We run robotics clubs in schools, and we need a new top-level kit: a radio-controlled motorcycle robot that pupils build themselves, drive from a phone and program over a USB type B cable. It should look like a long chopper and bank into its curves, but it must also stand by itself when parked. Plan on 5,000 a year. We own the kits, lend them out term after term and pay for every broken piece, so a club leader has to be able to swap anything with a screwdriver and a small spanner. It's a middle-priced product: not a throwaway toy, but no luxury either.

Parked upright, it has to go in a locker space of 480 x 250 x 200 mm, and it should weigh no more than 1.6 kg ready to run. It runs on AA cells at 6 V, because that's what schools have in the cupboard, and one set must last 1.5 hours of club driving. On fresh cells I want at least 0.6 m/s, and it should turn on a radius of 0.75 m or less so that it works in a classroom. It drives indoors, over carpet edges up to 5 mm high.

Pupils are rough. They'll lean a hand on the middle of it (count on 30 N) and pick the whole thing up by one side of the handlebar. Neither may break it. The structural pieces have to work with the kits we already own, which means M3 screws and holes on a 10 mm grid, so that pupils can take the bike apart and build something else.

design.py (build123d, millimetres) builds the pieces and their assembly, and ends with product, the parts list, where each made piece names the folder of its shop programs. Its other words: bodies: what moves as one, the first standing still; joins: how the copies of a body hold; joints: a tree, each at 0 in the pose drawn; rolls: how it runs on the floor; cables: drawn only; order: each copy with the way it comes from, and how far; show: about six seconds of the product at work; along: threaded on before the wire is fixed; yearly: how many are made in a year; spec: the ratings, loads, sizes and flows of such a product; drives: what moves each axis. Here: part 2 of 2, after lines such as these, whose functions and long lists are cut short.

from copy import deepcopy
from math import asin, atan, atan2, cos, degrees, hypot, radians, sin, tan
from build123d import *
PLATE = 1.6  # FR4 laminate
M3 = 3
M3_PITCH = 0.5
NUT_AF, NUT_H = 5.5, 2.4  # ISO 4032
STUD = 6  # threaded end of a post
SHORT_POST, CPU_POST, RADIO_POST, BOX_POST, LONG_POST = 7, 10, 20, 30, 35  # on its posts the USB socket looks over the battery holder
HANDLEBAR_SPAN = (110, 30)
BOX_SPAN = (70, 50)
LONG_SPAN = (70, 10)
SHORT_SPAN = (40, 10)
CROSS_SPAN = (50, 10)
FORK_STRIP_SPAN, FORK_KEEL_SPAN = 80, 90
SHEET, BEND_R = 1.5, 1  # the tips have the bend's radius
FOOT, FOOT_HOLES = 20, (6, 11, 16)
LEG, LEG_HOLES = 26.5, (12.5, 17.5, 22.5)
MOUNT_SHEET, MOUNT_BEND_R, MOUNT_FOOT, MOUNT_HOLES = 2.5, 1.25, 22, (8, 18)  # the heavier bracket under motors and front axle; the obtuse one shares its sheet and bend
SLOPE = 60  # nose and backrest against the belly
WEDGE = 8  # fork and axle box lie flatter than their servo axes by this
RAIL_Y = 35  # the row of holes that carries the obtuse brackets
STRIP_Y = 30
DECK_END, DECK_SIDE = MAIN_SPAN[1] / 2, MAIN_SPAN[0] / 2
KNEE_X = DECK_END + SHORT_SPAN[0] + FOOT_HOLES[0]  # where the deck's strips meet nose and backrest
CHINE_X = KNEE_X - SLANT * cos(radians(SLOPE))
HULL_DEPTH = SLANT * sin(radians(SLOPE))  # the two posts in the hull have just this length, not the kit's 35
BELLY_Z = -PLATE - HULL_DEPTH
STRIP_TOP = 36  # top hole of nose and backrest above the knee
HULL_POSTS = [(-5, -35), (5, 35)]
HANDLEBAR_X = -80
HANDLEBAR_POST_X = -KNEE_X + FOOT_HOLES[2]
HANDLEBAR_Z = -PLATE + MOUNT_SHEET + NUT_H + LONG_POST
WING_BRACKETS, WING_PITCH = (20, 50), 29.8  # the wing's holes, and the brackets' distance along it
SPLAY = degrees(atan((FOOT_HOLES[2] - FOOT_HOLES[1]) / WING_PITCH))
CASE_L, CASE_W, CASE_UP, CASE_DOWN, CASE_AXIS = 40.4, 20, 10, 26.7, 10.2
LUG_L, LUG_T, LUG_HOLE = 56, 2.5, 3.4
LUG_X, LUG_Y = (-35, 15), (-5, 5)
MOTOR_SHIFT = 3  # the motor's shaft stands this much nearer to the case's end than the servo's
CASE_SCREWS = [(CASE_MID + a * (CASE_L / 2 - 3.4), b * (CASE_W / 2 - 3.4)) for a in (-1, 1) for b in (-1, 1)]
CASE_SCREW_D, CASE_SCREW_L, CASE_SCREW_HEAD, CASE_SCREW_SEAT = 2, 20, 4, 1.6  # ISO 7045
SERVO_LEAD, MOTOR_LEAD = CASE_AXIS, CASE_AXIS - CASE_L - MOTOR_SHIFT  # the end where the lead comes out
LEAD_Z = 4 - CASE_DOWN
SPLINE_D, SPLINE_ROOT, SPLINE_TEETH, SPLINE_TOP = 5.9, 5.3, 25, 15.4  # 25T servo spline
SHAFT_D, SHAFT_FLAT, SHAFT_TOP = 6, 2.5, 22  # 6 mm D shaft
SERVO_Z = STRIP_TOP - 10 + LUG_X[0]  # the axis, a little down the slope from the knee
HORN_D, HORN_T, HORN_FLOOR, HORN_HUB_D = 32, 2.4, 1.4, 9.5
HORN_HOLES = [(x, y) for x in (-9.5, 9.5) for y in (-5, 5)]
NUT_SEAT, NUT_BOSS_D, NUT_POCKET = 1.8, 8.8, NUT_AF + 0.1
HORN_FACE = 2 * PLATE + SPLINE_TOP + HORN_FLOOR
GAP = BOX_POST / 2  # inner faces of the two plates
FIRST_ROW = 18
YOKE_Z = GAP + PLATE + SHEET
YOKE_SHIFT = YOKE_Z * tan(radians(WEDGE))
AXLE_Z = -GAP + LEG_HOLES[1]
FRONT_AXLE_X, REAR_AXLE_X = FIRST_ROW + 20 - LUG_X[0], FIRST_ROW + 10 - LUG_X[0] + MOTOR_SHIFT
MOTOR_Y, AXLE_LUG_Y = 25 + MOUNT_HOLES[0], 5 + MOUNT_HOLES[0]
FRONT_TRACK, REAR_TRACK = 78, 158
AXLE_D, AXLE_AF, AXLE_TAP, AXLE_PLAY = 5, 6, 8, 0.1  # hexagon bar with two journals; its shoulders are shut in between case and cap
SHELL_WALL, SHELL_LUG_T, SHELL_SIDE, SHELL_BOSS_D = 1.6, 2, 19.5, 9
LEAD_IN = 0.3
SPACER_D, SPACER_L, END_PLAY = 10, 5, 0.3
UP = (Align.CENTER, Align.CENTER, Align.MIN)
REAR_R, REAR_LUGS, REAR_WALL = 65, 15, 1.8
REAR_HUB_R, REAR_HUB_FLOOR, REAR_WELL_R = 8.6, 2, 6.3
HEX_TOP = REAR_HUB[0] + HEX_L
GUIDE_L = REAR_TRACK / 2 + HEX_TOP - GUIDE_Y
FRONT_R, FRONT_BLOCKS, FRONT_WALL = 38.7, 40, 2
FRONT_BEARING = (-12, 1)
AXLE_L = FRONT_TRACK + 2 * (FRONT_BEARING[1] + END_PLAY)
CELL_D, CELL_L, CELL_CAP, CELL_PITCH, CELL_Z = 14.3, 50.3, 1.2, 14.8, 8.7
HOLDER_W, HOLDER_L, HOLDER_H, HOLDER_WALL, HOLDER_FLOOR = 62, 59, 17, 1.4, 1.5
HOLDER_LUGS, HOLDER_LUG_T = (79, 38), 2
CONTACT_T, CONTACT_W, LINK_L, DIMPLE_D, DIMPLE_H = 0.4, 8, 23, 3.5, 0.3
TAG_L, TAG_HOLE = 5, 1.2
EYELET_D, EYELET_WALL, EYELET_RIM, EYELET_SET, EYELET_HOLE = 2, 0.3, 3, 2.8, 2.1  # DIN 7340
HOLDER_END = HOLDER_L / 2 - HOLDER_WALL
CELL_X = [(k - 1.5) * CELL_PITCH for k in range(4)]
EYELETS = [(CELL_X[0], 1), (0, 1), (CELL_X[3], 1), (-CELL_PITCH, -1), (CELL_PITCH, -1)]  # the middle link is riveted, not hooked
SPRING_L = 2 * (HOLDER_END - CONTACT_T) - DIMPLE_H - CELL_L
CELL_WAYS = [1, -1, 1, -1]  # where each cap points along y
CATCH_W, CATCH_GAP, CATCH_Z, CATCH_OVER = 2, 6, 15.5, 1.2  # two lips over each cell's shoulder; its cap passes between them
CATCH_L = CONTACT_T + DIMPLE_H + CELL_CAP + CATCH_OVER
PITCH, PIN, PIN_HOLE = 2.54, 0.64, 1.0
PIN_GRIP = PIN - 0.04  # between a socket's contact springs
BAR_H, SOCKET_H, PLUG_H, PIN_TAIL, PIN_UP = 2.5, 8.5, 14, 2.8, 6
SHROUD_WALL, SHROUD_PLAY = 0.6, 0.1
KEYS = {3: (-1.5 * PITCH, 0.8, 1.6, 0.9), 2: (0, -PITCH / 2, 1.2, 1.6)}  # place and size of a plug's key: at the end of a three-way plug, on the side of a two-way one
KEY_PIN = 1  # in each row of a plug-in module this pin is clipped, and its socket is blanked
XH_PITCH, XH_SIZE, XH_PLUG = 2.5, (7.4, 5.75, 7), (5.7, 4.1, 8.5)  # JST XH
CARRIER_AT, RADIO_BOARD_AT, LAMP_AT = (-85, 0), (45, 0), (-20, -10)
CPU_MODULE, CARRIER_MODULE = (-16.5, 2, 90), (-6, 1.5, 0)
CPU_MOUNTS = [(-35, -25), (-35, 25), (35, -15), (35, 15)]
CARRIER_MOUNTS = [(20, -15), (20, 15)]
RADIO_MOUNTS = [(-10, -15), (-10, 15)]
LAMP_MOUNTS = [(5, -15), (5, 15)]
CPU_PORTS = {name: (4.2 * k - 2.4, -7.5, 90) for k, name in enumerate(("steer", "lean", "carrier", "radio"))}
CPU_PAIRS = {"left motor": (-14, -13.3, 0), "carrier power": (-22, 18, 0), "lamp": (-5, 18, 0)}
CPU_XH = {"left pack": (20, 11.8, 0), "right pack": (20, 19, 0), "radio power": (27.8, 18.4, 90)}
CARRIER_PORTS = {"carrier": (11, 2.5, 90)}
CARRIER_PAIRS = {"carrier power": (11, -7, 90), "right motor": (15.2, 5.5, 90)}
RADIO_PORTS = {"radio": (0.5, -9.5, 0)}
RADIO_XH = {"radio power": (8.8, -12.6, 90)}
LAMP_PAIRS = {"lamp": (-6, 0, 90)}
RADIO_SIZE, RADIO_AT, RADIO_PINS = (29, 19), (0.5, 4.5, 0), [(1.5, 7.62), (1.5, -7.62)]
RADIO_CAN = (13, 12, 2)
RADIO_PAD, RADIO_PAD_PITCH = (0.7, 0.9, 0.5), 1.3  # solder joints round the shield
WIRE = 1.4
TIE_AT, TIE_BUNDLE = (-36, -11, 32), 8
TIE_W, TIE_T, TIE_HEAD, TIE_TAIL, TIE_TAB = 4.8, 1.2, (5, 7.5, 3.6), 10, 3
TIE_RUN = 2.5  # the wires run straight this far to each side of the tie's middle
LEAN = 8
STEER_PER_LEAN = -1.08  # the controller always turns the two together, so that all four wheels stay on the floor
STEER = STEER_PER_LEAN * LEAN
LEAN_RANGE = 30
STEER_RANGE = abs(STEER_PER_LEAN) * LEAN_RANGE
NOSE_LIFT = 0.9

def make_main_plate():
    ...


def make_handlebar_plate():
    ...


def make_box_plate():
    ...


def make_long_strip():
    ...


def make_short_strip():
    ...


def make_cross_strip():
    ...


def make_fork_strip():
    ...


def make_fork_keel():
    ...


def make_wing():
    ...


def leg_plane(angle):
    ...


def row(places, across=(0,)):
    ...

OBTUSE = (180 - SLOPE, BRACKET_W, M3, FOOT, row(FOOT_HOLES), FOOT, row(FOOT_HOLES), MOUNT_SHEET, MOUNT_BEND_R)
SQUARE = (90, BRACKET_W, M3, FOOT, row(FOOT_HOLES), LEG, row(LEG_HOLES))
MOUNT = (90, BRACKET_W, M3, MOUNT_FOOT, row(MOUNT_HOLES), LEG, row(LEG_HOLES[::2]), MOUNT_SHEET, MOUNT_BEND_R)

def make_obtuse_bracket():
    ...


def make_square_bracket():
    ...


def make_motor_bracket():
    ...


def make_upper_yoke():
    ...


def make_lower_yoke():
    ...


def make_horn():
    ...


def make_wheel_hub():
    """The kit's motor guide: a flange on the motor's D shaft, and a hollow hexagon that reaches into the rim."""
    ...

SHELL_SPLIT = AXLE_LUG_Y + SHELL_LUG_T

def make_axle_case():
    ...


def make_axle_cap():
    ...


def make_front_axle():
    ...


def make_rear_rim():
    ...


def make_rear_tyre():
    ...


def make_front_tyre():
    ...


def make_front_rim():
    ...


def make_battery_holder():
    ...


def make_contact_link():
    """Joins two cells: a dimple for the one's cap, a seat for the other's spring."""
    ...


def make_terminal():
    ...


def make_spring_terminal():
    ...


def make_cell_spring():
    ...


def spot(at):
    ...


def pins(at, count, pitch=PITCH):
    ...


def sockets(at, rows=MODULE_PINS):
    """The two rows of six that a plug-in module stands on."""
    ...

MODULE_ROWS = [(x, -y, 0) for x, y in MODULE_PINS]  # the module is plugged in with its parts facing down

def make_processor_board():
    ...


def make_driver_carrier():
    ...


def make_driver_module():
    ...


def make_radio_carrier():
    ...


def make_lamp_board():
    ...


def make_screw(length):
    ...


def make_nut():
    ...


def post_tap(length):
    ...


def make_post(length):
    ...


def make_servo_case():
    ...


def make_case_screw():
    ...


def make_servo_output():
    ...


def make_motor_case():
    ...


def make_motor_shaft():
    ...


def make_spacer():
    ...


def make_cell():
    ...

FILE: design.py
def make_eyelet():
    """As set: z = 0 is the inner face of the holder's wall."""
    with BuildPart() as eyelet:
        with Locations((0, 0, -HOLDER_WALL - EYELET_WALL)):
            Cylinder(EYELET_D / 2, HOLDER_WALL + CONTACT_T + EYELET_WALL, align=UP)
            Cylinder(EYELET_RIM / 2, EYELET_WALL, align=UP)
        with Locations((0, 0, CONTACT_T)):
            Cylinder(EYELET_SET / 2, EYELET_WALL, align=UP)
        Hole(EYELET_D / 2 - EYELET_WALL)
    return eyelet.part


def module_pins(at=(0, 0, 0)):
    """The five pins of a row of six that go into the socket."""
    return [p for k, p in enumerate(pins(at, 6)) if k != KEY_PIN]


def make_module_header():
    with BuildPart() as header:
        Box(6 * PITCH, PITCH, BAR_H, align=UP)
        with Locations(*[(x, y, -PIN_TAIL) for x, y in pins((0, 0, 0), 6)]):
            Box(PIN, PIN, PIN_TAIL, align=UP)
        with Locations(*[(x, y, BAR_H) for x, y in module_pins()]):
            Box(PIN, PIN, PIN_UP, align=UP)
    return header.part


def make_socket():
    with BuildPart() as socket:
        Box(6 * PITCH, PITCH, SOCKET_H, align=UP)
        with Locations(*[(x, y, -PIN_TAIL) for x, y in pins((0, 0, 0), 6)]):
            Box(PIN, PIN, PIN_TAIL, align=UP)
        with Locations(*[(x, y, SOCKET_H - PIN_UP - 0.5) for x, y in module_pins()]):
            Box(PIN_GRIP, PIN_GRIP, PIN_UP + 0.5, align=UP, mode=Mode.SUBTRACT)
    return socket.part


def make_header(count):
    """Shrouded, with a way for the plug's key."""
    x, y, long, wide = KEYS[count]
    room = (count * PITCH + 2 * SHROUD_PLAY, PITCH + 2 * SHROUD_PLAY)
    with BuildPart() as header:
        Box(*[size + 2 * SHROUD_WALL for size in room], BAR_H + PIN_UP, align=UP)
        with Locations((0, 0, BAR_H)):
            Box(*room, PIN_UP, align=UP, mode=Mode.SUBTRACT)
        chamfer(header.faces().sort_by(Axis.Z)[-1].inner_wires()[0].edges(), LEAD_IN)
        with Locations((x, y, BAR_H)):
            Box(long + 2 * SHROUD_PLAY, wide + 2 * SHROUD_PLAY, PIN_UP, align=UP, mode=Mode.SUBTRACT)
        with Locations(*[(*p, -PIN_TAIL) for p in pins((0, 0, 0), count)]):
            Box(PIN, PIN, PIN_TAIL + BAR_H + PIN_UP, align=UP)
    return header.part


def make_plug(count):
    with BuildPart() as plug:
        Box(count * PITCH, PITCH, PLUG_H, align=UP)
        with Locations(KEYS[count][:2]):
            Box(*KEYS[count][2:], PLUG_H - 4, align=UP)
        with Locations(*pins((0, 0, 0), count)):
            Box(PIN_GRIP, PIN_GRIP, PIN_UP + 0.5, align=UP, mode=Mode.SUBTRACT)
        with Locations(*[(x, y, PLUG_H - 1) for x, y in pins((0, 0, 0), count)]):
            Box(1.9, 1.9, 1, align=UP, mode=Mode.SUBTRACT)
        with Locations(*[(x, PITCH / 2, 6) for x, y in pins((0, 0, 0), count)]):  # windows of the contacts' latches
            Box(1.5, 0.6, 3.5, align=UP, mode=Mode.SUBTRACT)
    return plug.part


def make_power_socket():
    with BuildPart() as socket:
        Box(*XH_SIZE, align=UP)
        with Locations((0, 0, 2)):
            Box(*XH_PLUG, align=UP, mode=Mode.SUBTRACT)
            with Locations((0, -XH_SIZE[1] / 2, 1.5)):  # keyway
                Box(3, 2, XH_SIZE[2], align=UP, mode=Mode.SUBTRACT)
        with Locations(*[(x, y, -PIN_TAIL) for x, y in pins((0, 0, 0), 2, XH_PITCH)]):
            Box(PIN, PIN, PIN_TAIL + XH_SIZE[2] - 0.5, align=UP)
    return socket.part


def make_power_plug():
    with BuildPart() as plug:
        Box(*XH_PLUG, align=UP)
        with Locations((0, -XH_PLUG[1] / 2, 2)):  # key
            Box(2.8, 1.5, XH_PLUG[2] - 2, align=UP)
        with Locations((0, 0, XH_PLUG[2] - 1)):
            Box(XH_SIZE[0] - 0.1, XH_PLUG[1], 1, align=UP)
        with Locations(*pins((0, 0, 0), 2, XH_PITCH)):
            Box(PIN_GRIP, PIN_GRIP, 5, align=UP, mode=Mode.SUBTRACT)
    return plug.part


def make_radio_module():
    with BuildPart() as radio:
        Box(*RADIO_SIZE, PLATE, align=UP)
        with Locations(*[(x, y, -BAR_H) for x, y in RADIO_PINS]):
            Box(6 * PITCH, PITCH, BAR_H, align=UP)
        with Locations(*[(x, y, PLATE) for at in RADIO_PINS for x, y in pins((*at, 0), 6)]):
            Box(PIN, PIN, 0.8, align=UP)
        with Locations(*[(x, y, -BAR_H - PIN_UP) for at in RADIO_PINS for x, y in module_pins((*at, 0))]):
            Box(PIN, PIN, PIN_UP, align=UP)
        with Locations((RADIO_PINS[0][0], 0, PLATE)):
            with GridLocations(RADIO_PAD_PITCH, RADIO_CAN[1] + RADIO_PAD[1] + 0.2, 10, 2):
                Box(*RADIO_PAD, align=UP)
            with GridLocations(RADIO_CAN[0] + RADIO_PAD[1] + 0.2, RADIO_PAD_PITCH, 2, 9):
                Box(RADIO_PAD[1], RADIO_PAD[0], RADIO_PAD[2], align=UP)
        with Locations((12, 1, PLATE)):  # regulator
            Box(2.9, 1.6, 1.1, align=UP)
        with Locations((-9.5, -1, PLATE)):  # chip aerial
            Box(3, 9, 1.2, align=UP)
        with Locations((12, 4.5, PLATE), (12, -2.5, PLATE)):  # capacitors
            Box(2.8, 3.5, 1.9, align=UP)
    return radio.part


def make_radio_shield():
    with BuildPart() as can:
        with BuildSketch():
            RectangleRounded(*RADIO_CAN[:2], 0.8)
        extrude(amount=RADIO_CAN[2])
        chamfer(can.faces().sort_by(Axis.Z)[-1].edges(), 0.3)
    return can.part


def make_cable_tie():
    """Closed round a bundle along y. A thumb on the tab frees the tail, which is left long enough to be threaded again."""
    r = TIE_BUNDLE / 2
    with BuildPart() as tie:
        with Locations((-r - TIE_T / 2, 0, -r - TIE_HEAD[2] / 2)):
            Box(*TIE_HEAD)
        fillet(tie.edges().filter_by(Axis.Z), 1)
        with Locations((-r - TIE_T / 2, 0, 1 - r - TIE_HEAD[2])):  # tail
            Box(TIE_T, TIE_W, TIE_TAIL + 1, align=(Align.CENTER, Align.CENTER, Align.MAX))
        with Locations((-r - TIE_T / 2 - TIE_HEAD[0] / 2, 0, -r - TIE_HEAD[2])):  # thumb tab
            Box(2 * TIE_TAB, TIE_W, 1, align=UP)
        with BuildSketch(Plane.XZ):
            for radius, mode in ((r + TIE_T, Mode.ADD), (r, Mode.SUBTRACT)):
                Circle(radius, mode=mode)
                Rectangle(radius, radius, align=Align.MAX, mode=mode)
        extrude(amount=TIE_W / 2, both=True)
    return tie.part


# ================================================================ where everything stands
def frame(at, x=(1, 0, 0), z=(0, 0, 1)):
    return Location(Plane(at, x, z))


def way(place, along=(0, 0, 1)):
    return list((place * Pos(*along)).position - place.position)


def point(place, at=(0, 0, 0)):
    return list((place * Pos(*at)).position)


FLIP = Rot(180, 0, 0)
X, Y, Z = (1, 0, 0), (0, 1, 0), (0, 0, 1)
TO_BACKREST = Pos(KNEE_X, 0, -PLATE) * Rot(0, 90 - SLOPE, 0)  # x out of the hull, z up the slope
TO_NOSE = Rot(0, 0, 180) * TO_BACKREST
TO_HORN = Pos(HORN_FACE, 0, SERVO_Z)
TILT = Rot(0, -WEDGE, 0)
BOX_TO_HULL = (TO_BACKREST * TO_HORN * Rot(LEAN, 0, 0) * TILT).inverse()
HULL_TO_FORK = TO_NOSE * TO_HORN * Rot(STEER, 0, 0) * TILT
REACH = (Pos(-REAR_AXLE_X, 0, -AXLE_Z) * BOX_TO_HULL * HULL_TO_FORK * Pos(FRONT_AXLE_X, 0, AXLE_Z)).position
BOX_SLOPE = degrees(atan2(-REACH.Z, -REACH.X) - asin((REAR_R - FRONT_R - NOSE_LIFT) / hypot(REACH.X, REACH.Z)))
BOX = Pos(0, 0, REAR_R) * Rot(0, BOX_SLOPE, 0) * Pos(-REAR_AXLE_X, 0, -AXLE_Z)
HULL = BOX * BOX_TO_HULL
FORK = HULL * HULL_TO_FORK

PLACES, BODIES, JOINS, ORDER, ENDS = {}, {"axle box": []}, [], [], {}


def copies(piece, places, body="hull"):
    """Enters copies of a piece, and gives their names."""
    known = PLACES.setdefault(piece, [])
    names = [f"{piece}-{len(known) + k + 1}" for k in range(len(places))]
    known += places
    BODIES.setdefault(body, []).extend(names)
    return names


def step(steps, names, source, travel=40):
    steps.append({"put": names, "from": source, "travel": travel} if steps else {"put": names})
    return names


def put(steps, piece, places, along=Z, body="hull", travel=40):
    """Copies that come in together, from a direction given in the first one's coordinates."""
    return step(steps, copies(piece, places, body), way(places[0], along), travel)


def group(name, steps, source, travel=60, into=ORDER):
    into.append({"group": name, "steps": steps})
    step(into, ["@" + name], source, travel)


def bolt(steps, heads, grip, length=6, body="hull"):
    """Screws under whose heads lies grip mm of plate, and their nuts."""
    put(steps, f"Screw M3x{length}", heads, body=body, travel=length + 4)
    put(steps, "Nut", [head * Pos(0, 0, -grip) * FLIP for head in heads], body=body, travel=4)


def screw(steps, heads, length=6, body="hull"):
    return put(steps, f"Screw M3x{length}", heads, body=body, travel=length + 4)


def lock_screw(steps, heads, length=6, body="hull"):
    """Where a joint turns or shakes."""
    return put(steps, f"Lock screw M3x{length}", heads, body=body, travel=length + 4)


def nut(steps, seats, body="hull"):
    put(steps, "Nut", seats, body=body, travel=6)


def under_foot(place, holes, grip=PLATE):
    return [place * Pos(x, 0, -grip) * FLIP for x in holes]


def behind_leg(place, angle, holes, grip=PLATE):
    return under_foot(place * Location(leg_plane(angle)), holes, grip)


OUTER, OUTER_LEG = FOOT_HOLES[::2], LEG_HOLES[::2]
DOWN = (0, 0, -1)
SIDES = (-1, 1)


# ---- boards with their connectors
def fit_board(name, piece, place, rows=(), ports={}, pairs={}, xh={}, row_piece="Module socket"):
    steps = []
    board, = put(steps, piece, [place])
    top = place * Pos(0, 0, PLATE)
    fitted = {}
    for kind, spots in ((row_piece, dict(enumerate(rows))), ("Port header", ports), ("Pair header", pairs), ("Power socket", xh)):
        for key, at in spots.items():
            fitted[key], = put(steps, kind, [top * spot(at)], travel=10)
            JOINS.append([fitted[key], board, "solder"])
            if kind != row_piece:
                ENDS[name, key] = (kind, fitted[key], top * spot(at))
    return steps, fitted


def fit_module(name, board, at, fitted, into):
    place = board * spot(at) * Pos(0, 0, 2 * PLATE + SOCKET_H + BAR_H) * FLIP
    steps, headers = fit_board(name, "Driver module", place, MODULE_ROWS, row_piece="Module header")
    JOINS.extend([headers[k], fitted[k], "press"] for k in (0, 1))  # the sockets' contact springs grip the pins
    group(name, steps, way(board), 20, into)


# ---- deck
put(ORDER, "Main plate", [HULL * Pos(0, 0, -PLATE) * Rot(0, 0, 90)])
put(ORDER, "Short strip", [HULL * Pos(a * (DECK_END + SHORT_SPAN[0] / 2), b * STRIP_Y, -2 * PLATE) for a in SIDES for b in SIDES], DOWN)
bolt(ORDER, [HULL * Pos(a * DECK_END, b * RAIL_Y, -2 * PLATE) * FLIP for a in SIDES for b in SIDES], 2 * PLATE)
put(ORDER, "Post 10", [HULL * Pos(*at) for at in CPU_MOUNTS])
screw(ORDER, [HULL * Pos(*at, -2 * PLATE) * FLIP for at in CPU_MOUNTS[:2]], 8)
screw(ORDER, [HULL * Pos(*at, -PLATE) * FLIP for at in CPU_MOUNTS[2:]])
KNEES = {(a, b): HULL * frame((a * KNEE_X, b * RAIL_Y, -PLATE), (-a, 0, 0)) for a in SIDES for b in SIDES}
put(ORDER, "Obtuse bracket", list(KNEES.values()))
screw(ORDER, [head for (a, b), knee in KNEES.items() for head in under_foot(knee, OUTER if a > 0 else OUTER[:1])])
screw(ORDER, [head for b in SIDES for head in under_foot(KNEES[-1, b], OUTER[1:])], 10)
nut(ORDER, [KNEES[-1, b] * Pos(OUTER[1], 0, MOUNT_SHEET) for b in SIDES])
put(ORDER, "Post 35", [KNEES[-1, b] * Pos(OUTER[1], 0, MOUNT_SHEET + NUT_H) for b in SIDES])
HANGERS = {(a, b): HULL * frame((a * DECK_END, b * (DECK_SIDE + FOOT_HOLES[0]), -PLATE), (0, -b, 0), DOWN) for a in SIDES for b in SIDES}
put(ORDER, "Square bracket", list(HANGERS.values()))
screw(ORDER, [head for hanger in HANGERS.values() for head in under_foot(hanger, OUTER[:1])])

# ---- belly with the lamp board
steps = []
put(steps, "Main plate", [HULL * Pos(0, 0, BELLY_Z - PLATE)])
CHINES = {(a, b): HULL * frame((a * CHINE_X, b * RAIL_Y, BELLY_Z), (-a, 0, 0)) for a in SIDES for b in SIDES}
put(steps, "Obtuse bracket", list(CHINES.values()))
screw(steps, [head for chine in CHINES.values() for head in under_foot(chine, OUTER)])
put(steps, "Hull post", [HULL * Pos(*at, BELLY_Z) for at in HULL_POSTS])
screw(steps, [HULL * Pos(*at, BELLY_Z - PLATE) * FLIP for at in HULL_POSTS])
LAMP = HULL * Pos(*LAMP_AT, BELLY_Z - PLATE - SHORT_POST) * FLIP
put(steps, "Post 7", [LAMP * Pos(*at) * FLIP for at in LAMP_MOUNTS], DOWN)
nut(steps, [LAMP * Pos(*at, -SHORT_POST - PLATE) * FLIP for at in LAMP_MOUNTS])
group("lamp", fit_board("lamp", "Lamp board", LAMP, pairs=LAMP_PAIRS)[0], way(LAMP), 20, steps)
screw(steps, [LAMP * Pos(*at, PLATE) for at in LAMP_MOUNTS])
group("belly", steps, way(HULL, DOWN))
nut(ORDER, [HULL * Pos(*at) for at in HULL_POSTS])


# ---- nose and backrest, each round its servo, with horn and lower yoke
def horn_of(link):
    return link * TILT.inverse() * frame((0, 0, 0), DOWN, X)


SERVOS = {}
for name, a, end, link, body in (("nose", -1, HULL * TO_NOSE, FORK, "fork"), ("backrest", 1, HULL * TO_BACKREST, BOX, "axle box")):
    steps = []
    servo = SERVOS[name] = end * frame((2 * PLATE, 0, SERVO_Z), DOWN, X)
    horn = horn_of(link)
    levels = (STRIP_TOP - 5, STRIP_TOP - LONG_SPAN[0] + 5)
    step(steps, copies("Servo case", [servo]) + copies("Servo output", [horn * Pos(0, 0, -SPLINE_TOP - HORN_FLOOR)], body), None)
    put(steps, "Case screw", [servo * Pos(x, y, CASE_SCREW_SEAT - CASE_DOWN) * FLIP for x, y in CASE_SCREWS])  # they come in the servo as sold
    put(steps, "Cross strip", [end * frame((PLATE, 0, z), Y, X) for z in levels], DOWN)
    bolt(steps, [servo * Pos(*at, -PLATE) * FLIP * Rot(0, 0, 30) for at in row(LUG_X, LUG_Y)], PLATE + LUG_T, 8)
    put(steps, "Long strip", [end * frame((0, b * STRIP_Y, STRIP_TOP - LONG_SPAN[0] / 2), Z, X) for b in SIDES], DOWN)
    bolt(steps, [end * frame((0, b * CROSS_SPAN[0] / 2, z + c * 5), Z, (-1, 0, 0)) for z in levels for b in SIDES for c in SIDES], 2 * PLATE)
    group(name, steps, way(end, X))
    screw(ORDER, [head for b in SIDES for corner in (KNEES, CHINES) for head in behind_leg(corner[a, b], OBTUSE[0], OUTER)])
    steps = []
    disc, = put(steps, "Horn", [horn], body=body)
    JOINS.extend([name, disc, "press"] for name in put(steps, "Nut", [horn * Pos(*at, -NUT_SEAT) * FLIP for at in HORN_HOLES], body=body, travel=6))
    step(steps, copies("Lower yoke", [link * frame((-YOKE_SHIFT, 0, -YOKE_Z))], body), way(horn))
    lock_screw(steps, [horn * Pos(*at, SHEET) for at in HORN_HOLES[2:]], body=body)
    group(body + " horn", steps, way(horn), 20)
    lock_screw(ORDER, [horn], body=body)


def sandwich(link, body, lower, upper, posts, horn_screws):
    """Two plates on posts. Each is bolted to its yoke while both its faces lie open; the upper one then comes down along the horn, until its posts stand on the lower."""
    horn = horn_of(link)
    put(ORDER, lower[0], [link * Pos(lower[1], 0, -GAP - PLATE)], body=body, travel=30)
    bolt(ORDER, [link * FLIP * Pos(FIRST_ROW, y, YOKE_Z) for y in LUG_Y], SHEET + PLATE, body=body)
    steps = []
    put(steps, upper[0], [link * Pos(upper[1], 0, GAP)], body=body)
    put(steps, "Upper yoke", [link * frame((YOKE_SHIFT, 0, YOKE_Z), X, DOWN)], DOWN, body)
    bolt(steps, [link * Pos(FIRST_ROW, y, YOKE_Z) for y in LUG_Y], SHEET + PLATE, body=body)
    put(steps, "Post 30", [link * Pos(*at, -GAP) for at in posts], DOWN, body)
    nut(steps, [link * Pos(*at, GAP + PLATE) for at in posts], body)
    group(body + " top", steps, way(horn, (-1, 0, 0)))
    screw(ORDER, [link * Pos(*at, -GAP - PLATE) * FLIP for at in posts], body=body)
    lock_screw(ORDER, [horn * Pos(*at, SHEET) for at in horn_screws], body=body)


def slide_in(name, steps, brackets, source, body):
    """A unit on two brackets goes in between the plates from the side, and is screwed to the lower one."""
    group(name, steps, source, 80)
    lock_screw(ORDER, [head for place in brackets for head in under_foot(place, MOUNT_HOLES)], body=body)


FORK_TIP = FIRST_ROW + FORK_STRIP_SPAN
FORK_BRACKETS = [FORK * frame((FRONT_AXLE_X + x, AXLE_LUG_Y, -GAP), (0, -1, 0)) for x in LUG_X]
FRONT_AXLE = FORK * Pos(FRONT_AXLE_X, 0, AXLE_Z)
sandwich(FORK, "fork", ("Fork keel", FORK_TIP - FORK_KEEL_SPAN / 2), ("Fork strip", FORK_TIP - FORK_STRIP_SPAN / 2), [(FIRST_ROW + 10, 5), (FORK_TIP, 5)],
         HORN_HOLES[:1])  # the posts stand before the other hole; the load presses this yoke on the horn, between its ribs
steps = []
put(steps, "Axle case", [FRONT_AXLE * frame((0, SHELL_SPLIT, 0), X, (0, -1, 0))], body="fork")
put(steps, "Front axle", [FRONT_AXLE * frame((0, 0, 0), X, Y)], body="fork", travel=80)
put(steps, "Axle cap", [FRONT_AXLE * frame((0, SHELL_SPLIT, 0), X, Y)], body="fork")
put(steps, "Motor bracket", FORK_BRACKETS, X, "fork")
screw(steps, [head for place in FORK_BRACKETS for head in behind_leg(place, 90, OUTER_LEG, 2 * SHELL_LUG_T)], 8, "fork")
slide_in("front axle", steps, FORK_BRACKETS, way(FORK, Y), "fork")

# ---- axle box
WHEEL_SIDES = {"left": -1, "right": 1}
MOTORS = {b: BOX * frame((REAR_AXLE_X, b * MOTOR_Y, AXLE_Z), X, (0, b, 0)) for b in SIDES}
BOX_PLATE = ("Box plate", FIRST_ROW + BOX_SPAN[0] / 2)
sandwich(BOX, "axle box", BOX_PLATE, BOX_PLATE, row((FIRST_ROW, FIRST_ROW + BOX_SPAN[0]), (-BOX_SPAN[1] / 2, BOX_SPAN[1] / 2)), HORN_HOLES[:2])
SHAFTS = {}
for side, b in WHEEL_SIDES.items():
    steps, brackets = [], [BOX * frame((REAR_AXLE_X - MOTOR_SHIFT + x, b * MOTOR_Y, -GAP), (0, -b, 0)) for x in LUG_X]
    SHAFTS[b] = copies("Motor shaft", [MOTORS[b]], f"{side} rear wheel")
    step(steps, copies("Motor case", [MOTORS[b]], "axle box") + SHAFTS[b], None)
    put(steps, "Motor bracket", brackets, DOWN, "axle box")
    lock_screw(steps, [head for place in brackets for head in behind_leg(place, 90, OUTER_LEG, LUG_T)], body="axle box")
    slide_in(side + " motor", steps, brackets, way(MOTORS[b]), "axle box")

# ---- battery holders: the first cell's cap and the last cell's spring are the terminals, at the top
HOLDERS = {b: HULL * frame((0, b * (DECK_SIDE + FOOT_HOLES[0]), -PLATE - LEG_HOLES[1]), (-b, 0, 0), (0, b, 0)) for b in SIDES}
CONTACTS = [("Terminal", 0, None), ("Contact link", 0, 1), ("Spring terminal", 0, 3), ("Contact link", 180, 0), ("Contact link", 180, 2)]  # at each eyelet: its turn, and the cell whose spring it carries
CELLS = []
for side, b in WHEEL_SIDES.items():
    holder, steps = HOLDERS[b], []
    tray, = put(steps, "Battery holder", [holder])
    walls = [holder * frame((x, s * HOLDER_END, CELL_Z), (-1 if s < 0 else 1, 0, 0), (0, -s, 0)) for x, s in EYELETS]
    seats = [holder * frame((x, -s * (HOLDER_END - CONTACT_T), CELL_Z), X, (0, s, 0)) for x, s in zip(CELL_X, CELL_WAYS)]
    for k, (wall, (piece, turn, cell)) in enumerate(zip(walls, CONTACTS)):
        contact = unit = copies(piece, [wall * Rot(0, 0, turn)])
        if cell is not None:  # springs and leads are soldered to the loose contacts on the bench, so no heat reaches the holder
            bench, unit = [{"put": contact}], [f"@{side} contact {k}"]
            JOINS.append(put(bench, "Cell spring", [seats[cell]], travel=5) + contact + ["solder"])
            steps.append({"group": unit[0][1:], "steps": bench})
        steps.append({"put": unit, "path": [way(wall, (0, 0, CATCH_L + 0.5)), way(holder, (0, 0, 20))]})
        JOINS.append(put(steps, "Eyelet", [wall], DOWN, travel=5) + contact + ["stake"])
    group(side + " holder", steps, way(holder))
    screw(ORDER, [head for a in SIDES for head in behind_leg(HANGERS[a, b], 90, OUTER_LEG, HOLDER_LUG_T)])
    CELLS.append(([seat * Pos(0, 0, SPRING_L) for seat in seats], holder))

# ---- processor board, and the radio above it
CPU = HULL * Pos(0, 0, CPU_POST)
steps, fitted = fit_board("processor", "Processor board", CPU, sockets(CPU_MODULE), CPU_PORTS, CPU_PAIRS, CPU_XH)
group("processor", steps, way(CPU))
nut(ORDER, [CPU * Pos(*at, PLATE) for at in CPU_MOUNTS[:2]])
put(ORDER, "Post 20", [CPU * Pos(*at, PLATE) for at in CPU_MOUNTS[2:]])
fit_module("left driver", CPU, CPU_MODULE, fitted, ORDER)
RADIO_BOARD = CPU * Pos(*RADIO_BOARD_AT, PLATE + RADIO_POST)
steps, fitted = fit_board("radio", "Radio carrier", RADIO_BOARD, sockets(RADIO_AT, RADIO_PINS), RADIO_PORTS, xh=RADIO_XH)
group("radio", steps, way(CPU))
nut(ORDER, [RADIO_BOARD * Pos(*at, PLATE) for at in RADIO_MOUNTS])
RADIO = RADIO_BOARD * spot(RADIO_AT) * Pos(0, 0, PLATE + SOCKET_H + BAR_H)
step(ORDER, copies("Radio module", [RADIO]) + copies("Radio shield", [RADIO * Pos(RADIO_PINS[0][0], 0, PLATE)]), way(RADIO), 20)
JOINS.extend(["Radio module-1", fitted[k], "press"] for k in (0, 1))  # contact springs
JOINS.append(["Radio shield-1", "Radio module-1", "solder"])

# ---- handlebar: wings, each with a post along its inner face, and the driver carrier
steps = []
BAR = HULL * Pos(HANDLEBAR_X, 0, HANDLEBAR_Z)
put(steps, "Handlebar plate", [BAR * Rot(0, 0, 90)])
CARRIER = HULL * Pos(*CARRIER_AT, HANDLEBAR_Z + PLATE + SHORT_POST)
put(steps, "Post 7", [CARRIER * Pos(*at, -SHORT_POST) for at in CARRIER_MOUNTS])
screw(steps, [CARRIER * Pos(*at, -SHORT_POST - PLATE) * FLIP for at in CARRIER_MOUNTS])
for side, b in WHEEL_SIDES.items():
    root = BAR * Pos(0, b * HANDLEBAR_SPAN[0] / 2, -SHEET) * Rot(0, 0, b * SPLAY) * Pos(0, b * (FOOT_HOLES[1] + FOOT_HOLES[2]) / 2, 0)
    feet = [root * frame((a * WING_PITCH / 2, 0, 0), (0, -b, 0)) for a in SIDES]
    for foot, hole in zip(feet, FOOT_HOLES[1:]):
        put(steps, "Square bracket", [foot], DOWN)
        screw(steps, [foot * Pos(hole, 0, SHEET + PLATE)])
    inner = root * Pos(-sum(WING_BRACKETS) / 2, 0, LEG_HOLES[0])  # x along the wing, z up, on its inner face
    wing = []
    put(wing, "Wing", [inner * frame((0, max(b, 0) * PLATE, 0), X, (0, -1, 0))])
    arm = inner * frame((30 - FOOT_HOLES[0], 0, 10), X, (0, -b, 0))
    put(wing, "Square bracket", [arm])
    bolt(wing, [arm * Pos(x, 0, SHEET) for x in OUTER], SHEET + PLATE)
    put(wing, "Post 35", [arm * frame((SHEET + LONG_POST, 0, LEG_HOLES[1]), Z, (-1, 0, 0))], DOWN)
    nut(wing, [arm * frame((0, 0, LEG_HOLES[1]), Z, (-1, 0, 0))])
    group(side + " wing", wing, way(root), 40, steps)
    screw(steps, [head for foot in feet for head in behind_leg(foot, 90, OUTER_LEG)])
group("handlebar", steps, way(HULL))
nut(ORDER, [HULL * Pos(HANDLEBAR_POST_X, b * RAIL_Y, HANDLEBAR_Z + PLATE) for b in SIDES])
steps, fitted = fit_board("carrier", "Driver carrier", CARRIER, sockets(CARRIER_MODULE), CARRIER_PORTS, CARRIER_PAIRS)
group("carrier", steps, way(HULL))
nut(ORDER, [CARRIER * Pos(*at, PLATE) for at in CARRIER_MOUNTS])
fit_module("right driver", CARRIER, CARRIER_MODULE, fitted, ORDER)

# ---- wheels
WHEELS = {}
for side, b in WHEEL_SIDES.items():
    body = f"{side} rear wheel"
    wheel = WHEELS[body] = MOTORS[b] * Pos(0, 0, REAR_TRACK / 2 - MOTOR_Y)
    JOINS.append(put(ORDER, "Wheel hub", [wheel * Pos(0, 0, HEX_TOP - GUIDE_L)], body=body, travel=20) + SHAFTS[b] + ["press"])
    steps = []
    JOINS.append(put(steps, "Rear rim", [wheel], body=body) + put(steps, "Rear tyre", [wheel], body=body, travel=70) + ["press"])  # the beads are stretched over the lips
    group(body, steps, way(wheel))
    lock_screw(ORDER, [wheel * Pos(0, 0, HEX_TOP + REAR_HUB_FLOOR)], 35, body)
    body = f"{side} front wheel"
    wheel = WHEELS[body] = FRONT_AXLE * frame((0, -b * FRONT_TRACK / 2, 0), X, (0, -b, 0))
    put(ORDER, "Spacer", [wheel * Pos(0, 0, FRONT_BEARING[0] - SPACER_L - END_PLAY / 2)], body="fork")
    steps = []
    tread = FRONT_AXLE * frame((0, -b * FRONT_TRACK / 2, 0), X, Y)  # the chevrons point forward on both sides
    JOINS.append(put(steps, "Front rim", [wheel], body=body) + put(steps, "Front tyre", [tread], body=body) + ["press"])  # stretched on
    group(body, steps, way(wheel))
    lock_screw(ORDER, [wheel * Pos(0, 0, FRONT_BEARING[1] + END_PLAY)], body="fork")

# ---- plugs, tie and cells
PLUGS = {"Port header": ("Port plug", BAR_H, PLUG_H, 3, PITCH), "Pair header": ("Pair plug", BAR_H, PLUG_H, 2, PITCH), "Power socket": ("Power plug", 2, XH_PLUG[2], 2, XH_PITCH)}
for key, (kind, header, place) in ENDS.items():
    piece, seat, height, count, pitch = PLUGS[kind]
    JOINS.append([put(ORDER, piece, [place * Pos(0, 0, seat)], travel=8)[0], header, "press"])  # contact springs; the plug pulls off by hand
    ENDS[key] = [("hull", place * Pos(x, y, seat + height)) for x, y in pins((0, 0, 0), count, pitch)]
ORDER.append({"put": copies("Cable tie", [HULL * Pos(*TIE_AT) * Rot(0, 90, 0)]), "in_place": "tied"})
for places, holder in CELLS:
    names = copies("Cell", places)
    ORDER.extend({"put": names[k::2], "path": [way(places[k], (0, 0, -CATCH_OVER - 0.2)), way(holder, (0, 0, 25))]} for k in (0, 1))


# ================================================================ leads
def outlet(body, place, x, count):
    """Where the wires leave a servo's or motor's grommet."""
    out = 1 if x > 0 else -1
    return [(body, place * frame((x + out, (k - (count - 1) / 2) * WIRE, LEAD_Z - 1.5), Y, (out, 0, 0))) for k in range(count)]


def tags(holder):
    """Each wire runs from its tag along the end wall, and out through the notch."""
    wall, height = HOLDER_END - CONTACT_T - WIRE / 2, CELL_Z + TAG_L
    return [("hull", *[holder * frame(at, Z, along) for at, along in (
        ((a * CELL_X[3], wall, height), (-a, 0, 0)), ((a * 5, wall, height), (-a, 0, 0)), ((a * WIRE / 2, HOLDER_END + 1, height + 0.6), Y))]) for a in SIDES]


def tied(level, heading=1):
    return [(TIE_AT[0], TIE_AT[1] + k * heading * TIE_RUN, TIE_AT[2] + level) for k in SIDES]


def lead(start, path, end):
    """Wires side by side from one end to the other, through points in the hull's coordinates."""
    colours = ["yellow plastic", "red plastic", "black plastic"][-len(start):]
    middle = lambda ends: sum((wire[-1].position for wire in ends), Vector()) / len(ends)
    line = [middle(start), *[Vector(point(HULL, p)) for p in path], middle(end)]
    across = (start[-1][-1].position - start[0][-1].position).normalized()
    stations = []
    for before, here, after in zip(line, line[1:], line[2:]):
        along = ((here - before).normalized() + (after - here).normalized()).normalized()
        across = (across - along * across.dot(along)).normalized()
        stations.append((here, along, across))
    return [{"d": WIRE, "finish": colour, "through": [
        *[[start[k][0], point(place), way(place)] for place in start[k][1:]],
        *[["hull", list(here + across * (k - (len(start) - 1) / 2) * WIRE), list(along)] for here, along, across in stations],
        [end[k][0], point(end[k][1]), way(end[k][1], DOWN)]]} for k, colour in enumerate(colours)]

# Rails: two packs of four AA cells, each 6 V behind a resettable fuse (it holds 1.5 A, and trips by 3 A) and a MOSFET that the power switch turns on.
#   The left pack's rail VS feeds the servos, the right pack's rail VM motors and lamp. Two diodes make LOGIC of the higher one,
#   and low-dropout regulators 3.3 V of that for the controller (20 mA) and the radio (40 mA).
# Steering and lean servo (1.5 A at stall): processor ports "steer" and "lean", three-wire leads; a shunt and its amplifier read their current. Over 1 A for a second the controller stops their pulses.
#   Together they hold 0.17 N m at full lean and draw about 0.3 A; behind 0.85 ohm VS keeps 4.8 V down to 1.27 V a cell, some 0.6 Ah or 2 hours.
# Left motor (1.2 A at stall): the driver module on the processor board, lead "left motor". Each module has a 0.5 A resettable fuse for its motor.
# Right motor: the module on the driver carrier, lead "right motor"; the carrier takes the leads "carrier" and "carrier power".
# Radio: leads "radio" and "radio power". Lamp (45 mA): a MOSFET on the processor board, lead "lamp". The power switch stops all drives. Every plug is keyed.
CABLES = [wire for start, path, end in [
    (ENDS["carrier", "carrier"], [(-70, -3, 69), (-59, -10, 60), (-47, -18, 46), (-39, -20, 36), *tied(0), (-35, 8, 34), (-27, 12, 39), (-10, -2, 41), (2, -7, 37)], ENDS["processor", "carrier"]),
    (ENDS["processor", "steer"], [(-8, -7, 36), (-21, 1, 41), (-33, -1, 37), *tied(1.6, -1), (-32, -32, 25), (-25, -48, 13), (-31, -57, 7), (-43, -55, 4), (-52, -46, 1), (-54, -30, -11), (-50, -12, -20)], outlet("hull", SERVOS["nose"], SERVO_LEAD, 3)),
    (ENDS["radio", "radio"], [(39, -14, 57), (28, -22, 53), (14, -33, 47), (-4, -39, 40), (-22, -32, 37), (-27, -20, 41), (-8, -13, 43), (6, -8, 39)], ENDS["processor", "radio"]),
    (ENDS["processor", "lean"], [(-4, -12, 36), (-16, -20, 35), (-20, -33, 28), (-8, -40, 28), (15, -32, 30), (36, -27, 27), (44, -15, 12), (44, -12, -8), (47, -7, -17)], outlet("hull", SERVOS["backrest"], SERVO_LEAD, 3)),
    (ENDS["processor", "left motor"], [(-11, -21, 32), (-3, -35, 24), (7, -53, 21), (22, -68, 18), (40, -86, 10), (54, -81, 4), (74, -59, -4), (94, -40, -14), (108, -19, -20)], outlet("axle box", MOTORS[-1], MOTOR_LEAD, 2)),
    (ENDS["carrier", "right motor"], [(-68, -1, 68.5), (-57, -5, 58), (-45, 6, 42), (-33, 24, 30), (-25, 46, 29), (-15, 56, 30), (19, 42, 28), (46, 41, 19), (74, 52, 0), (94, 40, -14), (108, 19, -20)], outlet("axle box", MOTORS[1], MOTOR_LEAD, 2)),
    (ENDS["carrier", "carrier power"], [(-70, -11, 69), (-59, -14, 59), (-48, -21, 43), (-39, -21, 33), *tied(-1.6), (-33, 8, 29), (-28, 17, 34)], ENDS["processor", "carrier power"]),
    (ENDS["processor", "radio power"], [(31, 26, 27), (42, 28, 30), (56, 27, 43), (55, 16, 62), (53, 2, 68), (53, -10, 58)], ENDS["radio", "radio power"]),
    (ENDS["processor", "lamp"], [(-5, 24, 35), (-12, 36, 24), (-34, 47, 8), (-46, 47, -8), (-42, 46, -40), (-34, 20, -62), (-27, -3, -70)], ENDS["lamp", "lamp"]),
    (tags(HOLDERS[-1]), [(1, -74, 20), (8, -67, 19), (20, -59, 12), (44, -50, 5), (63, -48, 3), (64, -39, 13), (52, -29, 14), (40, -7, 20), (28, 0, 26), (21, 8, 28)], ENDS["processor", "left pack"]),
    (tags(HOLDERS[1]), [(-2, 75, 18), (-9, 66, 20), (-7, 50, 24), (3, 35, 28), (18, 25, 30)], ENDS["processor", "right pack"]),  # it leaves the USB plug's way free
] for wire in lead(start, path, end)]

if __name__ == "__main__":
    def placed(piece, part):
        return [place * part for place in PLACES[piece]]

    assembly = Compound(children=[
        *placed("Main plate", make_main_plate()),  # Main plate
        *placed("Handlebar plate", make_handlebar_plate()),  # Handlebar plate
        *placed("Box plate", make_box_plate()),  # Box plate
        *placed("Long strip", make_long_strip()),  # Long strip
        *placed("Short strip", make_short_strip()),  # Short strip
        *placed("Cross strip", make_cross_strip()),  # Cross strip
        *placed("Fork strip", make_fork_strip()),  # Fork strip
        *placed("Fork keel", make_fork_keel()),  # Fork keel
        *placed("Wing", make_wing()),  # Wing
        *placed("Obtuse bracket", make_obtuse_bracket()),  # Obtuse bracket
        *placed("Square bracket", make_square_bracket()),  # Square bracket
        *placed("Motor bracket", make_motor_bracket()),  # Motor bracket
        *placed("Upper yoke", make_upper_yoke()),  # Upper yoke
        *placed("Lower yoke", make_lower_yoke()),  # Lower yoke
        *placed("Horn", make_horn()),  # Horn
        *placed("Wheel hub", make_wheel_hub()),  # Wheel hub
        *placed("Axle case", make_axle_case()),  # Axle case
        *placed("Axle cap", make_axle_cap()),  # Axle cap
        *placed("Front axle", make_front_axle()),  # Front axle
        *placed("Rear rim", make_rear_rim()),  # Rear rim
        *placed("Rear tyre", make_rear_tyre()),  # Rear tyre
        *placed("Front rim", make_front_rim()),  # Front rim
        *placed("Front tyre", make_front_tyre()),  # Front tyre
        *placed("Battery holder", make_battery_holder()),  # Battery holder
        *placed("Contact link", make_contact_link()),  # Contact link
        *placed("Terminal", make_terminal()),  # Terminal
        *placed("Spring terminal", make_spring_terminal()),  # Spring terminal
        *placed("Cell spring", make_cell_spring()),  # Cell spring
        *placed("Processor board", make_processor_board()),  # Processor board
        *placed("Driver carrier", make_driver_carrier()),  # Driver carrier
        *placed("Driver module", make_driver_module()),  # Driver module
        *placed("Radio carrier", make_radio_carrier()),  # Radio carrier
        *placed("Lamp board", make_lamp_board()),  # Lamp board
        *placed("Servo case", make_servo_case()),  # Servo case
        *placed("Case screw", make_case_screw()),  # Case screw
        *placed("Servo output", make_servo_output()),  # Servo output
        *placed("Motor case", make_motor_case()),  # Motor case
        *placed("Motor shaft", make_motor_shaft()),  # Motor shaft
        *placed("Radio module", make_radio_module()),  # Radio module
        *placed("Radio shield", make_radio_shield()),  # Radio shield
        *placed("Module socket", make_socket()),  # Module socket
        *placed("Module header", make_module_header()),  # Module header
        *placed("Port header", make_header(3)),  # Port header
        *placed("Pair header", make_header(2)),  # Pair header
        *placed("Power socket", make_power_socket()),  # Power socket
        *placed("Port plug", make_plug(3)),  # Port plug
        *placed("Pair plug", make_plug(2)),  # Pair plug
        *placed("Power plug", make_power_plug()),  # Power plug
        *placed("Cable tie", make_cable_tie()),  # Cable tie
        *placed("Cell", make_cell()),  # Cell
        *placed("Eyelet", make_eyelet()),  # Eyelet
        *placed("Spacer", make_spacer()),  # Spacer
        *placed("Post 7", make_post(SHORT_POST)),  # Post 7
        *placed("Post 10", make_post(CPU_POST)),  # Post 10
        *placed("Post 20", make_post(RADIO_POST)),  # Post 20
        *placed("Post 30", make_post(BOX_POST)),  # Post 30
        *placed("Post 35", make_post(LONG_POST)),  # Post 35
        *placed("Hull post", make_post(HULL_DEPTH)),  # Hull post
        *placed("Screw M3x6", make_screw(6)),  # Screw M3x6
        *placed("Screw M3x8", make_screw(8)),  # Screw M3x8
        *placed("Screw M3x10", make_screw(10)),  # Screw M3x10
        *placed("Lock screw M3x6", make_screw(6)),  # Lock screw M3x6
        *placed("Lock screw M3x35", make_screw(35)),  # Lock screw M3x35
        *placed("Nut", make_nut()),  # Nut
    ])


# ================================================================ the product
def made(name, material, finish, **more):
    return {name: {"folder": name.lower().replace(" ", "_"), "material": material, "finish": finish, **more}}


def bought(name, sold_as, material, finish, grams, **more):
    return {name: {"bought": sold_as, "material": material, "finish": finish, "grams": grams, **more}}


def thread(male, start, end):
    return {"male": male, "d": M3, "pitch": M3_PITCH, "from": list(start), "to": list(end)}


def tapped(angle, width, hole, foot, foot_holes, leg, leg_holes, sheet=SHEET, radius=BEND_R):
    faces = ((Location(), foot_holes), (Location(leg_plane(angle)), leg_holes))
    return [thread(False, point(face, (*at, 0)), point(face, (*at, sheet))) for face, holes in faces for at in holes]


def post(name, length):
    threads = [thread(True, (0, 0, length), (0, 0, length + STUD)), thread(False, (0, 0, 0), (0, 0, post_tap(length)))]
    return bought(name, f"male-female hexagon standoff M3 x {round(length, 1):g} + {STUD}, 5.5 across flats, nickel-plated brass", "brass", "nickel", round(0.22 * length, 1), threads=threads)


def truss(length, kind="Screw", lock=""):
    return bought(f"{kind} M3x{length}", f"truss head screw M3x{length}, cross recess, JIS B 1111{lock}", "steel", "zinc steel", round(0.33 + 0.045 * length, 2), threads=[thread(True, (0, 0, 0), (0, 0, -length))])


def hinge(name, on, moves, place, **more):
    return {"name": name, "type": "hinge", "on": on, "moves": moves, "at": point(place), "axis": way(place), **more}


def leaning(angle, roll, seconds):
    return {"move": {"lean": LEAN - angle, "steer": round(STEER_PER_LEAN * angle - STEER, 1), "roll": roll}, "seconds": seconds}


BLACK, WHITE, RUBBER = "#1c1c1f plastic", "#ecebe2 plastic", "#29292b rubber"
SERVO = "standard hobby servo 40 x 20, metal gears, two ball bearings, 25T spline, 4.8-6 V, 1 N m, 0.17 s per 60 deg, 1.5 A stall"
MOTOR = "gear motor 6 V, 100:1, 120 rpm, 0.45 N m and 1.2 A stall, 40 x 20 case with lugs, 6 mm D shaft"
BLUETOOTH = "Bluetooth serial module 3.3 V 40 mA, 29 x 19, two rows of six pins with one clipped as a key"
CASE_THREADS = [{"male": False, "d": CASE_SCREW_D, "pitch": 0.4, "from": [x, y, CASE_SCREW_SEAT - CASE_DOWN], "to": [x, y, CASE_SCREW_SEAT + CASE_SCREW_L + 1 - CASE_DOWN]} for x, y in CASE_SCREWS]
TO_THE_RIGHT = Rot(-90, 0, 0)

product = {
    "name": "RoboRobo motorcycle robot",
    "yearly": 5000,
    "pieces": {name: entry for piece in [
        *[made(name, "FR4", BLACK) for name in ("Main plate", "Handlebar plate", "Box plate", "Long strip", "Short strip", "Cross strip")],
        *[made(name, "FR4", WHITE) for name in ("Fork strip", "Fork keel", "Wing")],
        made("Obtuse bracket", "steel DC01", "nickel", threads=tapped(*OBTUSE)),
        made("Square bracket", "steel DC01", "nickel", threads=tapped(*SQUARE)),
        made("Motor bracket", "steel DC01", "nickel", threads=tapped(*MOUNT)),
        *[made(name, "steel DC01", "nickel") for name in ("Upper yoke", "Lower yoke")],
        *[made(name, "PA6-GF30", BLACK) for name in ("Horn", "Wheel hub")],
        *[made(name, "ABS", BLACK) for name in ("Axle case", "Axle cap", "Battery holder")],
        made("Front axle", "free-cutting steel 11SMnPb30", "nickel", threads=[thread(False, (0, 0, s * AXLE_L / 2), (0, 0, s * (AXLE_L / 2 - AXLE_TAP))) for s in SIDES]),
        made("Rear rim", "ABS", "#c4201c plastic"),
        made("Front rim", "ABS", "chrome"),
        *[made(name, "rubber NR", RUBBER) for name in ("Rear tyre", "Front tyre")],
        *[made(name, "brass C260", "nickel") for name in ("Contact link", "Terminal", "Spring terminal")],
        made("Cell spring", "spring steel", "nickel"),
        *[made(name, "FR4", BLACK) for name in ("Processor board", "Driver carrier", "Driver module")],
        made("Radio carrier", "FR4", "#1b5c9c plastic"),
        made("Lamp board", "FR4", "#e8842c plastic"),
        bought("Servo case", SERVO, "pa6, glass-filled", BLACK, 48, threads=CASE_THREADS),
        {"Case screw": {"bought": "ISO7045 M2x20"}},
        bought("Servo output", SERVO, "brass", "brass", 4.4, threads=[thread(False, (0, 0, SPLINE_TOP), (0, 0, SPLINE_TOP - 6))]),
        bought("Motor case", MOTOR, "pa6, glass-filled", BLACK, 46),
        bought("Motor shaft", MOTOR, "steel", "steel", 5.5, threads=[thread(False, (0, 0, SHAFT_TOP), (0, 0, SHAFT_TOP - 8))]),
        bought("Radio module", BLUETOOTH, "FR4", "#2a6aa8 plastic", 3),
        bought("Radio shield", BLUETOOTH, "nickel silver", "nickel", 0.5),
        bought("Module socket", "pin header, female 1x6, 2.54 mm pitch, 8.5 mm high, one way blanked as a key, 3 A", "pbt, glass-filled", BLACK, 0.5),
        bought("Module header", "pin header 1x6, 2.54 mm pitch, straight, one pin clipped as a key, 3 A", "brass", "tin", 0.36),
        *[bought(name, f"shrouded pin header 1x{count}, 2.54 mm pitch, straight, keyed, 3 A", "pbt, glass-filled", BLACK, 0.13 * count) for name, count in (("Port header", 3), ("Pair header", 2))],
        *[bought(name, f"crimp plug 1x{count}, 2.54 mm pitch, keyed, 3 A", "pbt", BLACK, 0.15 * count) for name, count in (("Port plug", 3), ("Pair plug", 2))],
        bought("Power socket", "JST XH socket B2B-XH-A, 2 pins, 3 A", "pa66", "white plastic", 0.3),
        bought("Power plug", "JST XH plug XHP-2, keyed, 3 A", "pa66", "white plastic", 0.3),
        bought("Cable tie", "releasable cable tie 4.8 x 150 with thumb tab, nylon, tail trimmed to 10 mm", "pa66", BLACK, 0.5, flexible=True),
        {"Cell": {"bought": "CELL AA", "finish": "#1f5fb8 paint", "grams": 23}},
        bought("Eyelet", "tubular rivet 2 x 0.3 x 3, DIN 7340, steel, grips 1.8", "zinc steel", "zinc steel", 0.05, set=True),
        bought("Spacer", "round spacer M5 x 5, bore 5.3, outside 10, nylon", "pa66", BLACK, 0.5),
        post("Post 7", SHORT_POST), post("Post 10", CPU_POST), post("Post 20", RADIO_POST), post("Post 30", BOX_POST), post("Post 35", LONG_POST), post("Hull post", HULL_DEPTH),
        *[truss(length) for length in (6, 8, 10)],
        *[truss(length, "Lock screw", ", self-locking by a nylon patch") for length in (6, 35)],
        {"Nut": {"bought": "ISO4032 M3"}},
    ] for name, entry in piece.items()},
    "bodies": BODIES,
    "joins": JOINS,
    "joints": [
        hinge("lean", "axle box", "hull", SERVOS["backrest"] * Pos(0, 0, CASE_UP), range=[LEAN - LEAN_RANGE, LEAN + LEAN_RANGE]),
        hinge("steer", "hull", "fork", SERVOS["nose"] * Pos(0, 0, CASE_UP), range=[-STEER - STEER_RANGE, -STEER + STEER_RANGE]),
        *[hinge(f"{side} drive", "axle box", f"{side} rear wheel", BOX * Pos(REAR_AXLE_X, b * (MOTOR_Y + CASE_UP), AXLE_Z) * TO_THE_RIGHT) for side, b in WHEEL_SIDES.items()],
        *[hinge(f"{side} front wheel", "fork", f"{side} front wheel", FRONT_AXLE * Pos(0, -b * FRONT_TRACK / 2, 0) * TO_THE_RIGHT * FLIP) for side, b in WHEEL_SIDES.items()],
    ],
    "drives": [
        {"joint": "steer", "by": ["Servo case-1", "Servo output-1"], "rated": 0.33, "peak": 1.0, "speed": 350},
        {"joint": "lean", "by": ["Servo case-2", "Servo output-2"], "rated": 0.33, "peak": 1.0, "speed": 350},
        *[{"joint": f"{side} drive", "by": [f"Motor case-{k}", f"Motor shaft-{k}"], "rated": 0.15, "peak": 0.45, "speed": 720} for k, side in enumerate(WHEEL_SIDES, 1)],
    ],
    "rolls": {"along": [-1, 0, 0], "wheels": [["left drive", "Rear tyre-1"], ["right drive", "Rear tyre-2"], ["left front wheel", "Front tyre-1"], ["right front wheel", "Front tyre-2"]]},
    "cables": CABLES,
    "order": ORDER,
    "show": [
        leaning(0.5, 300, 1.5), leaning(12, 600, 1.5), leaning(12, 800, 1), leaning(0.5, 1150, 1.8),
    ],
    "spec": {"grams": 1270, "size": [427, 221, 174], "volts": 6, "run_hours": 1.5},
}
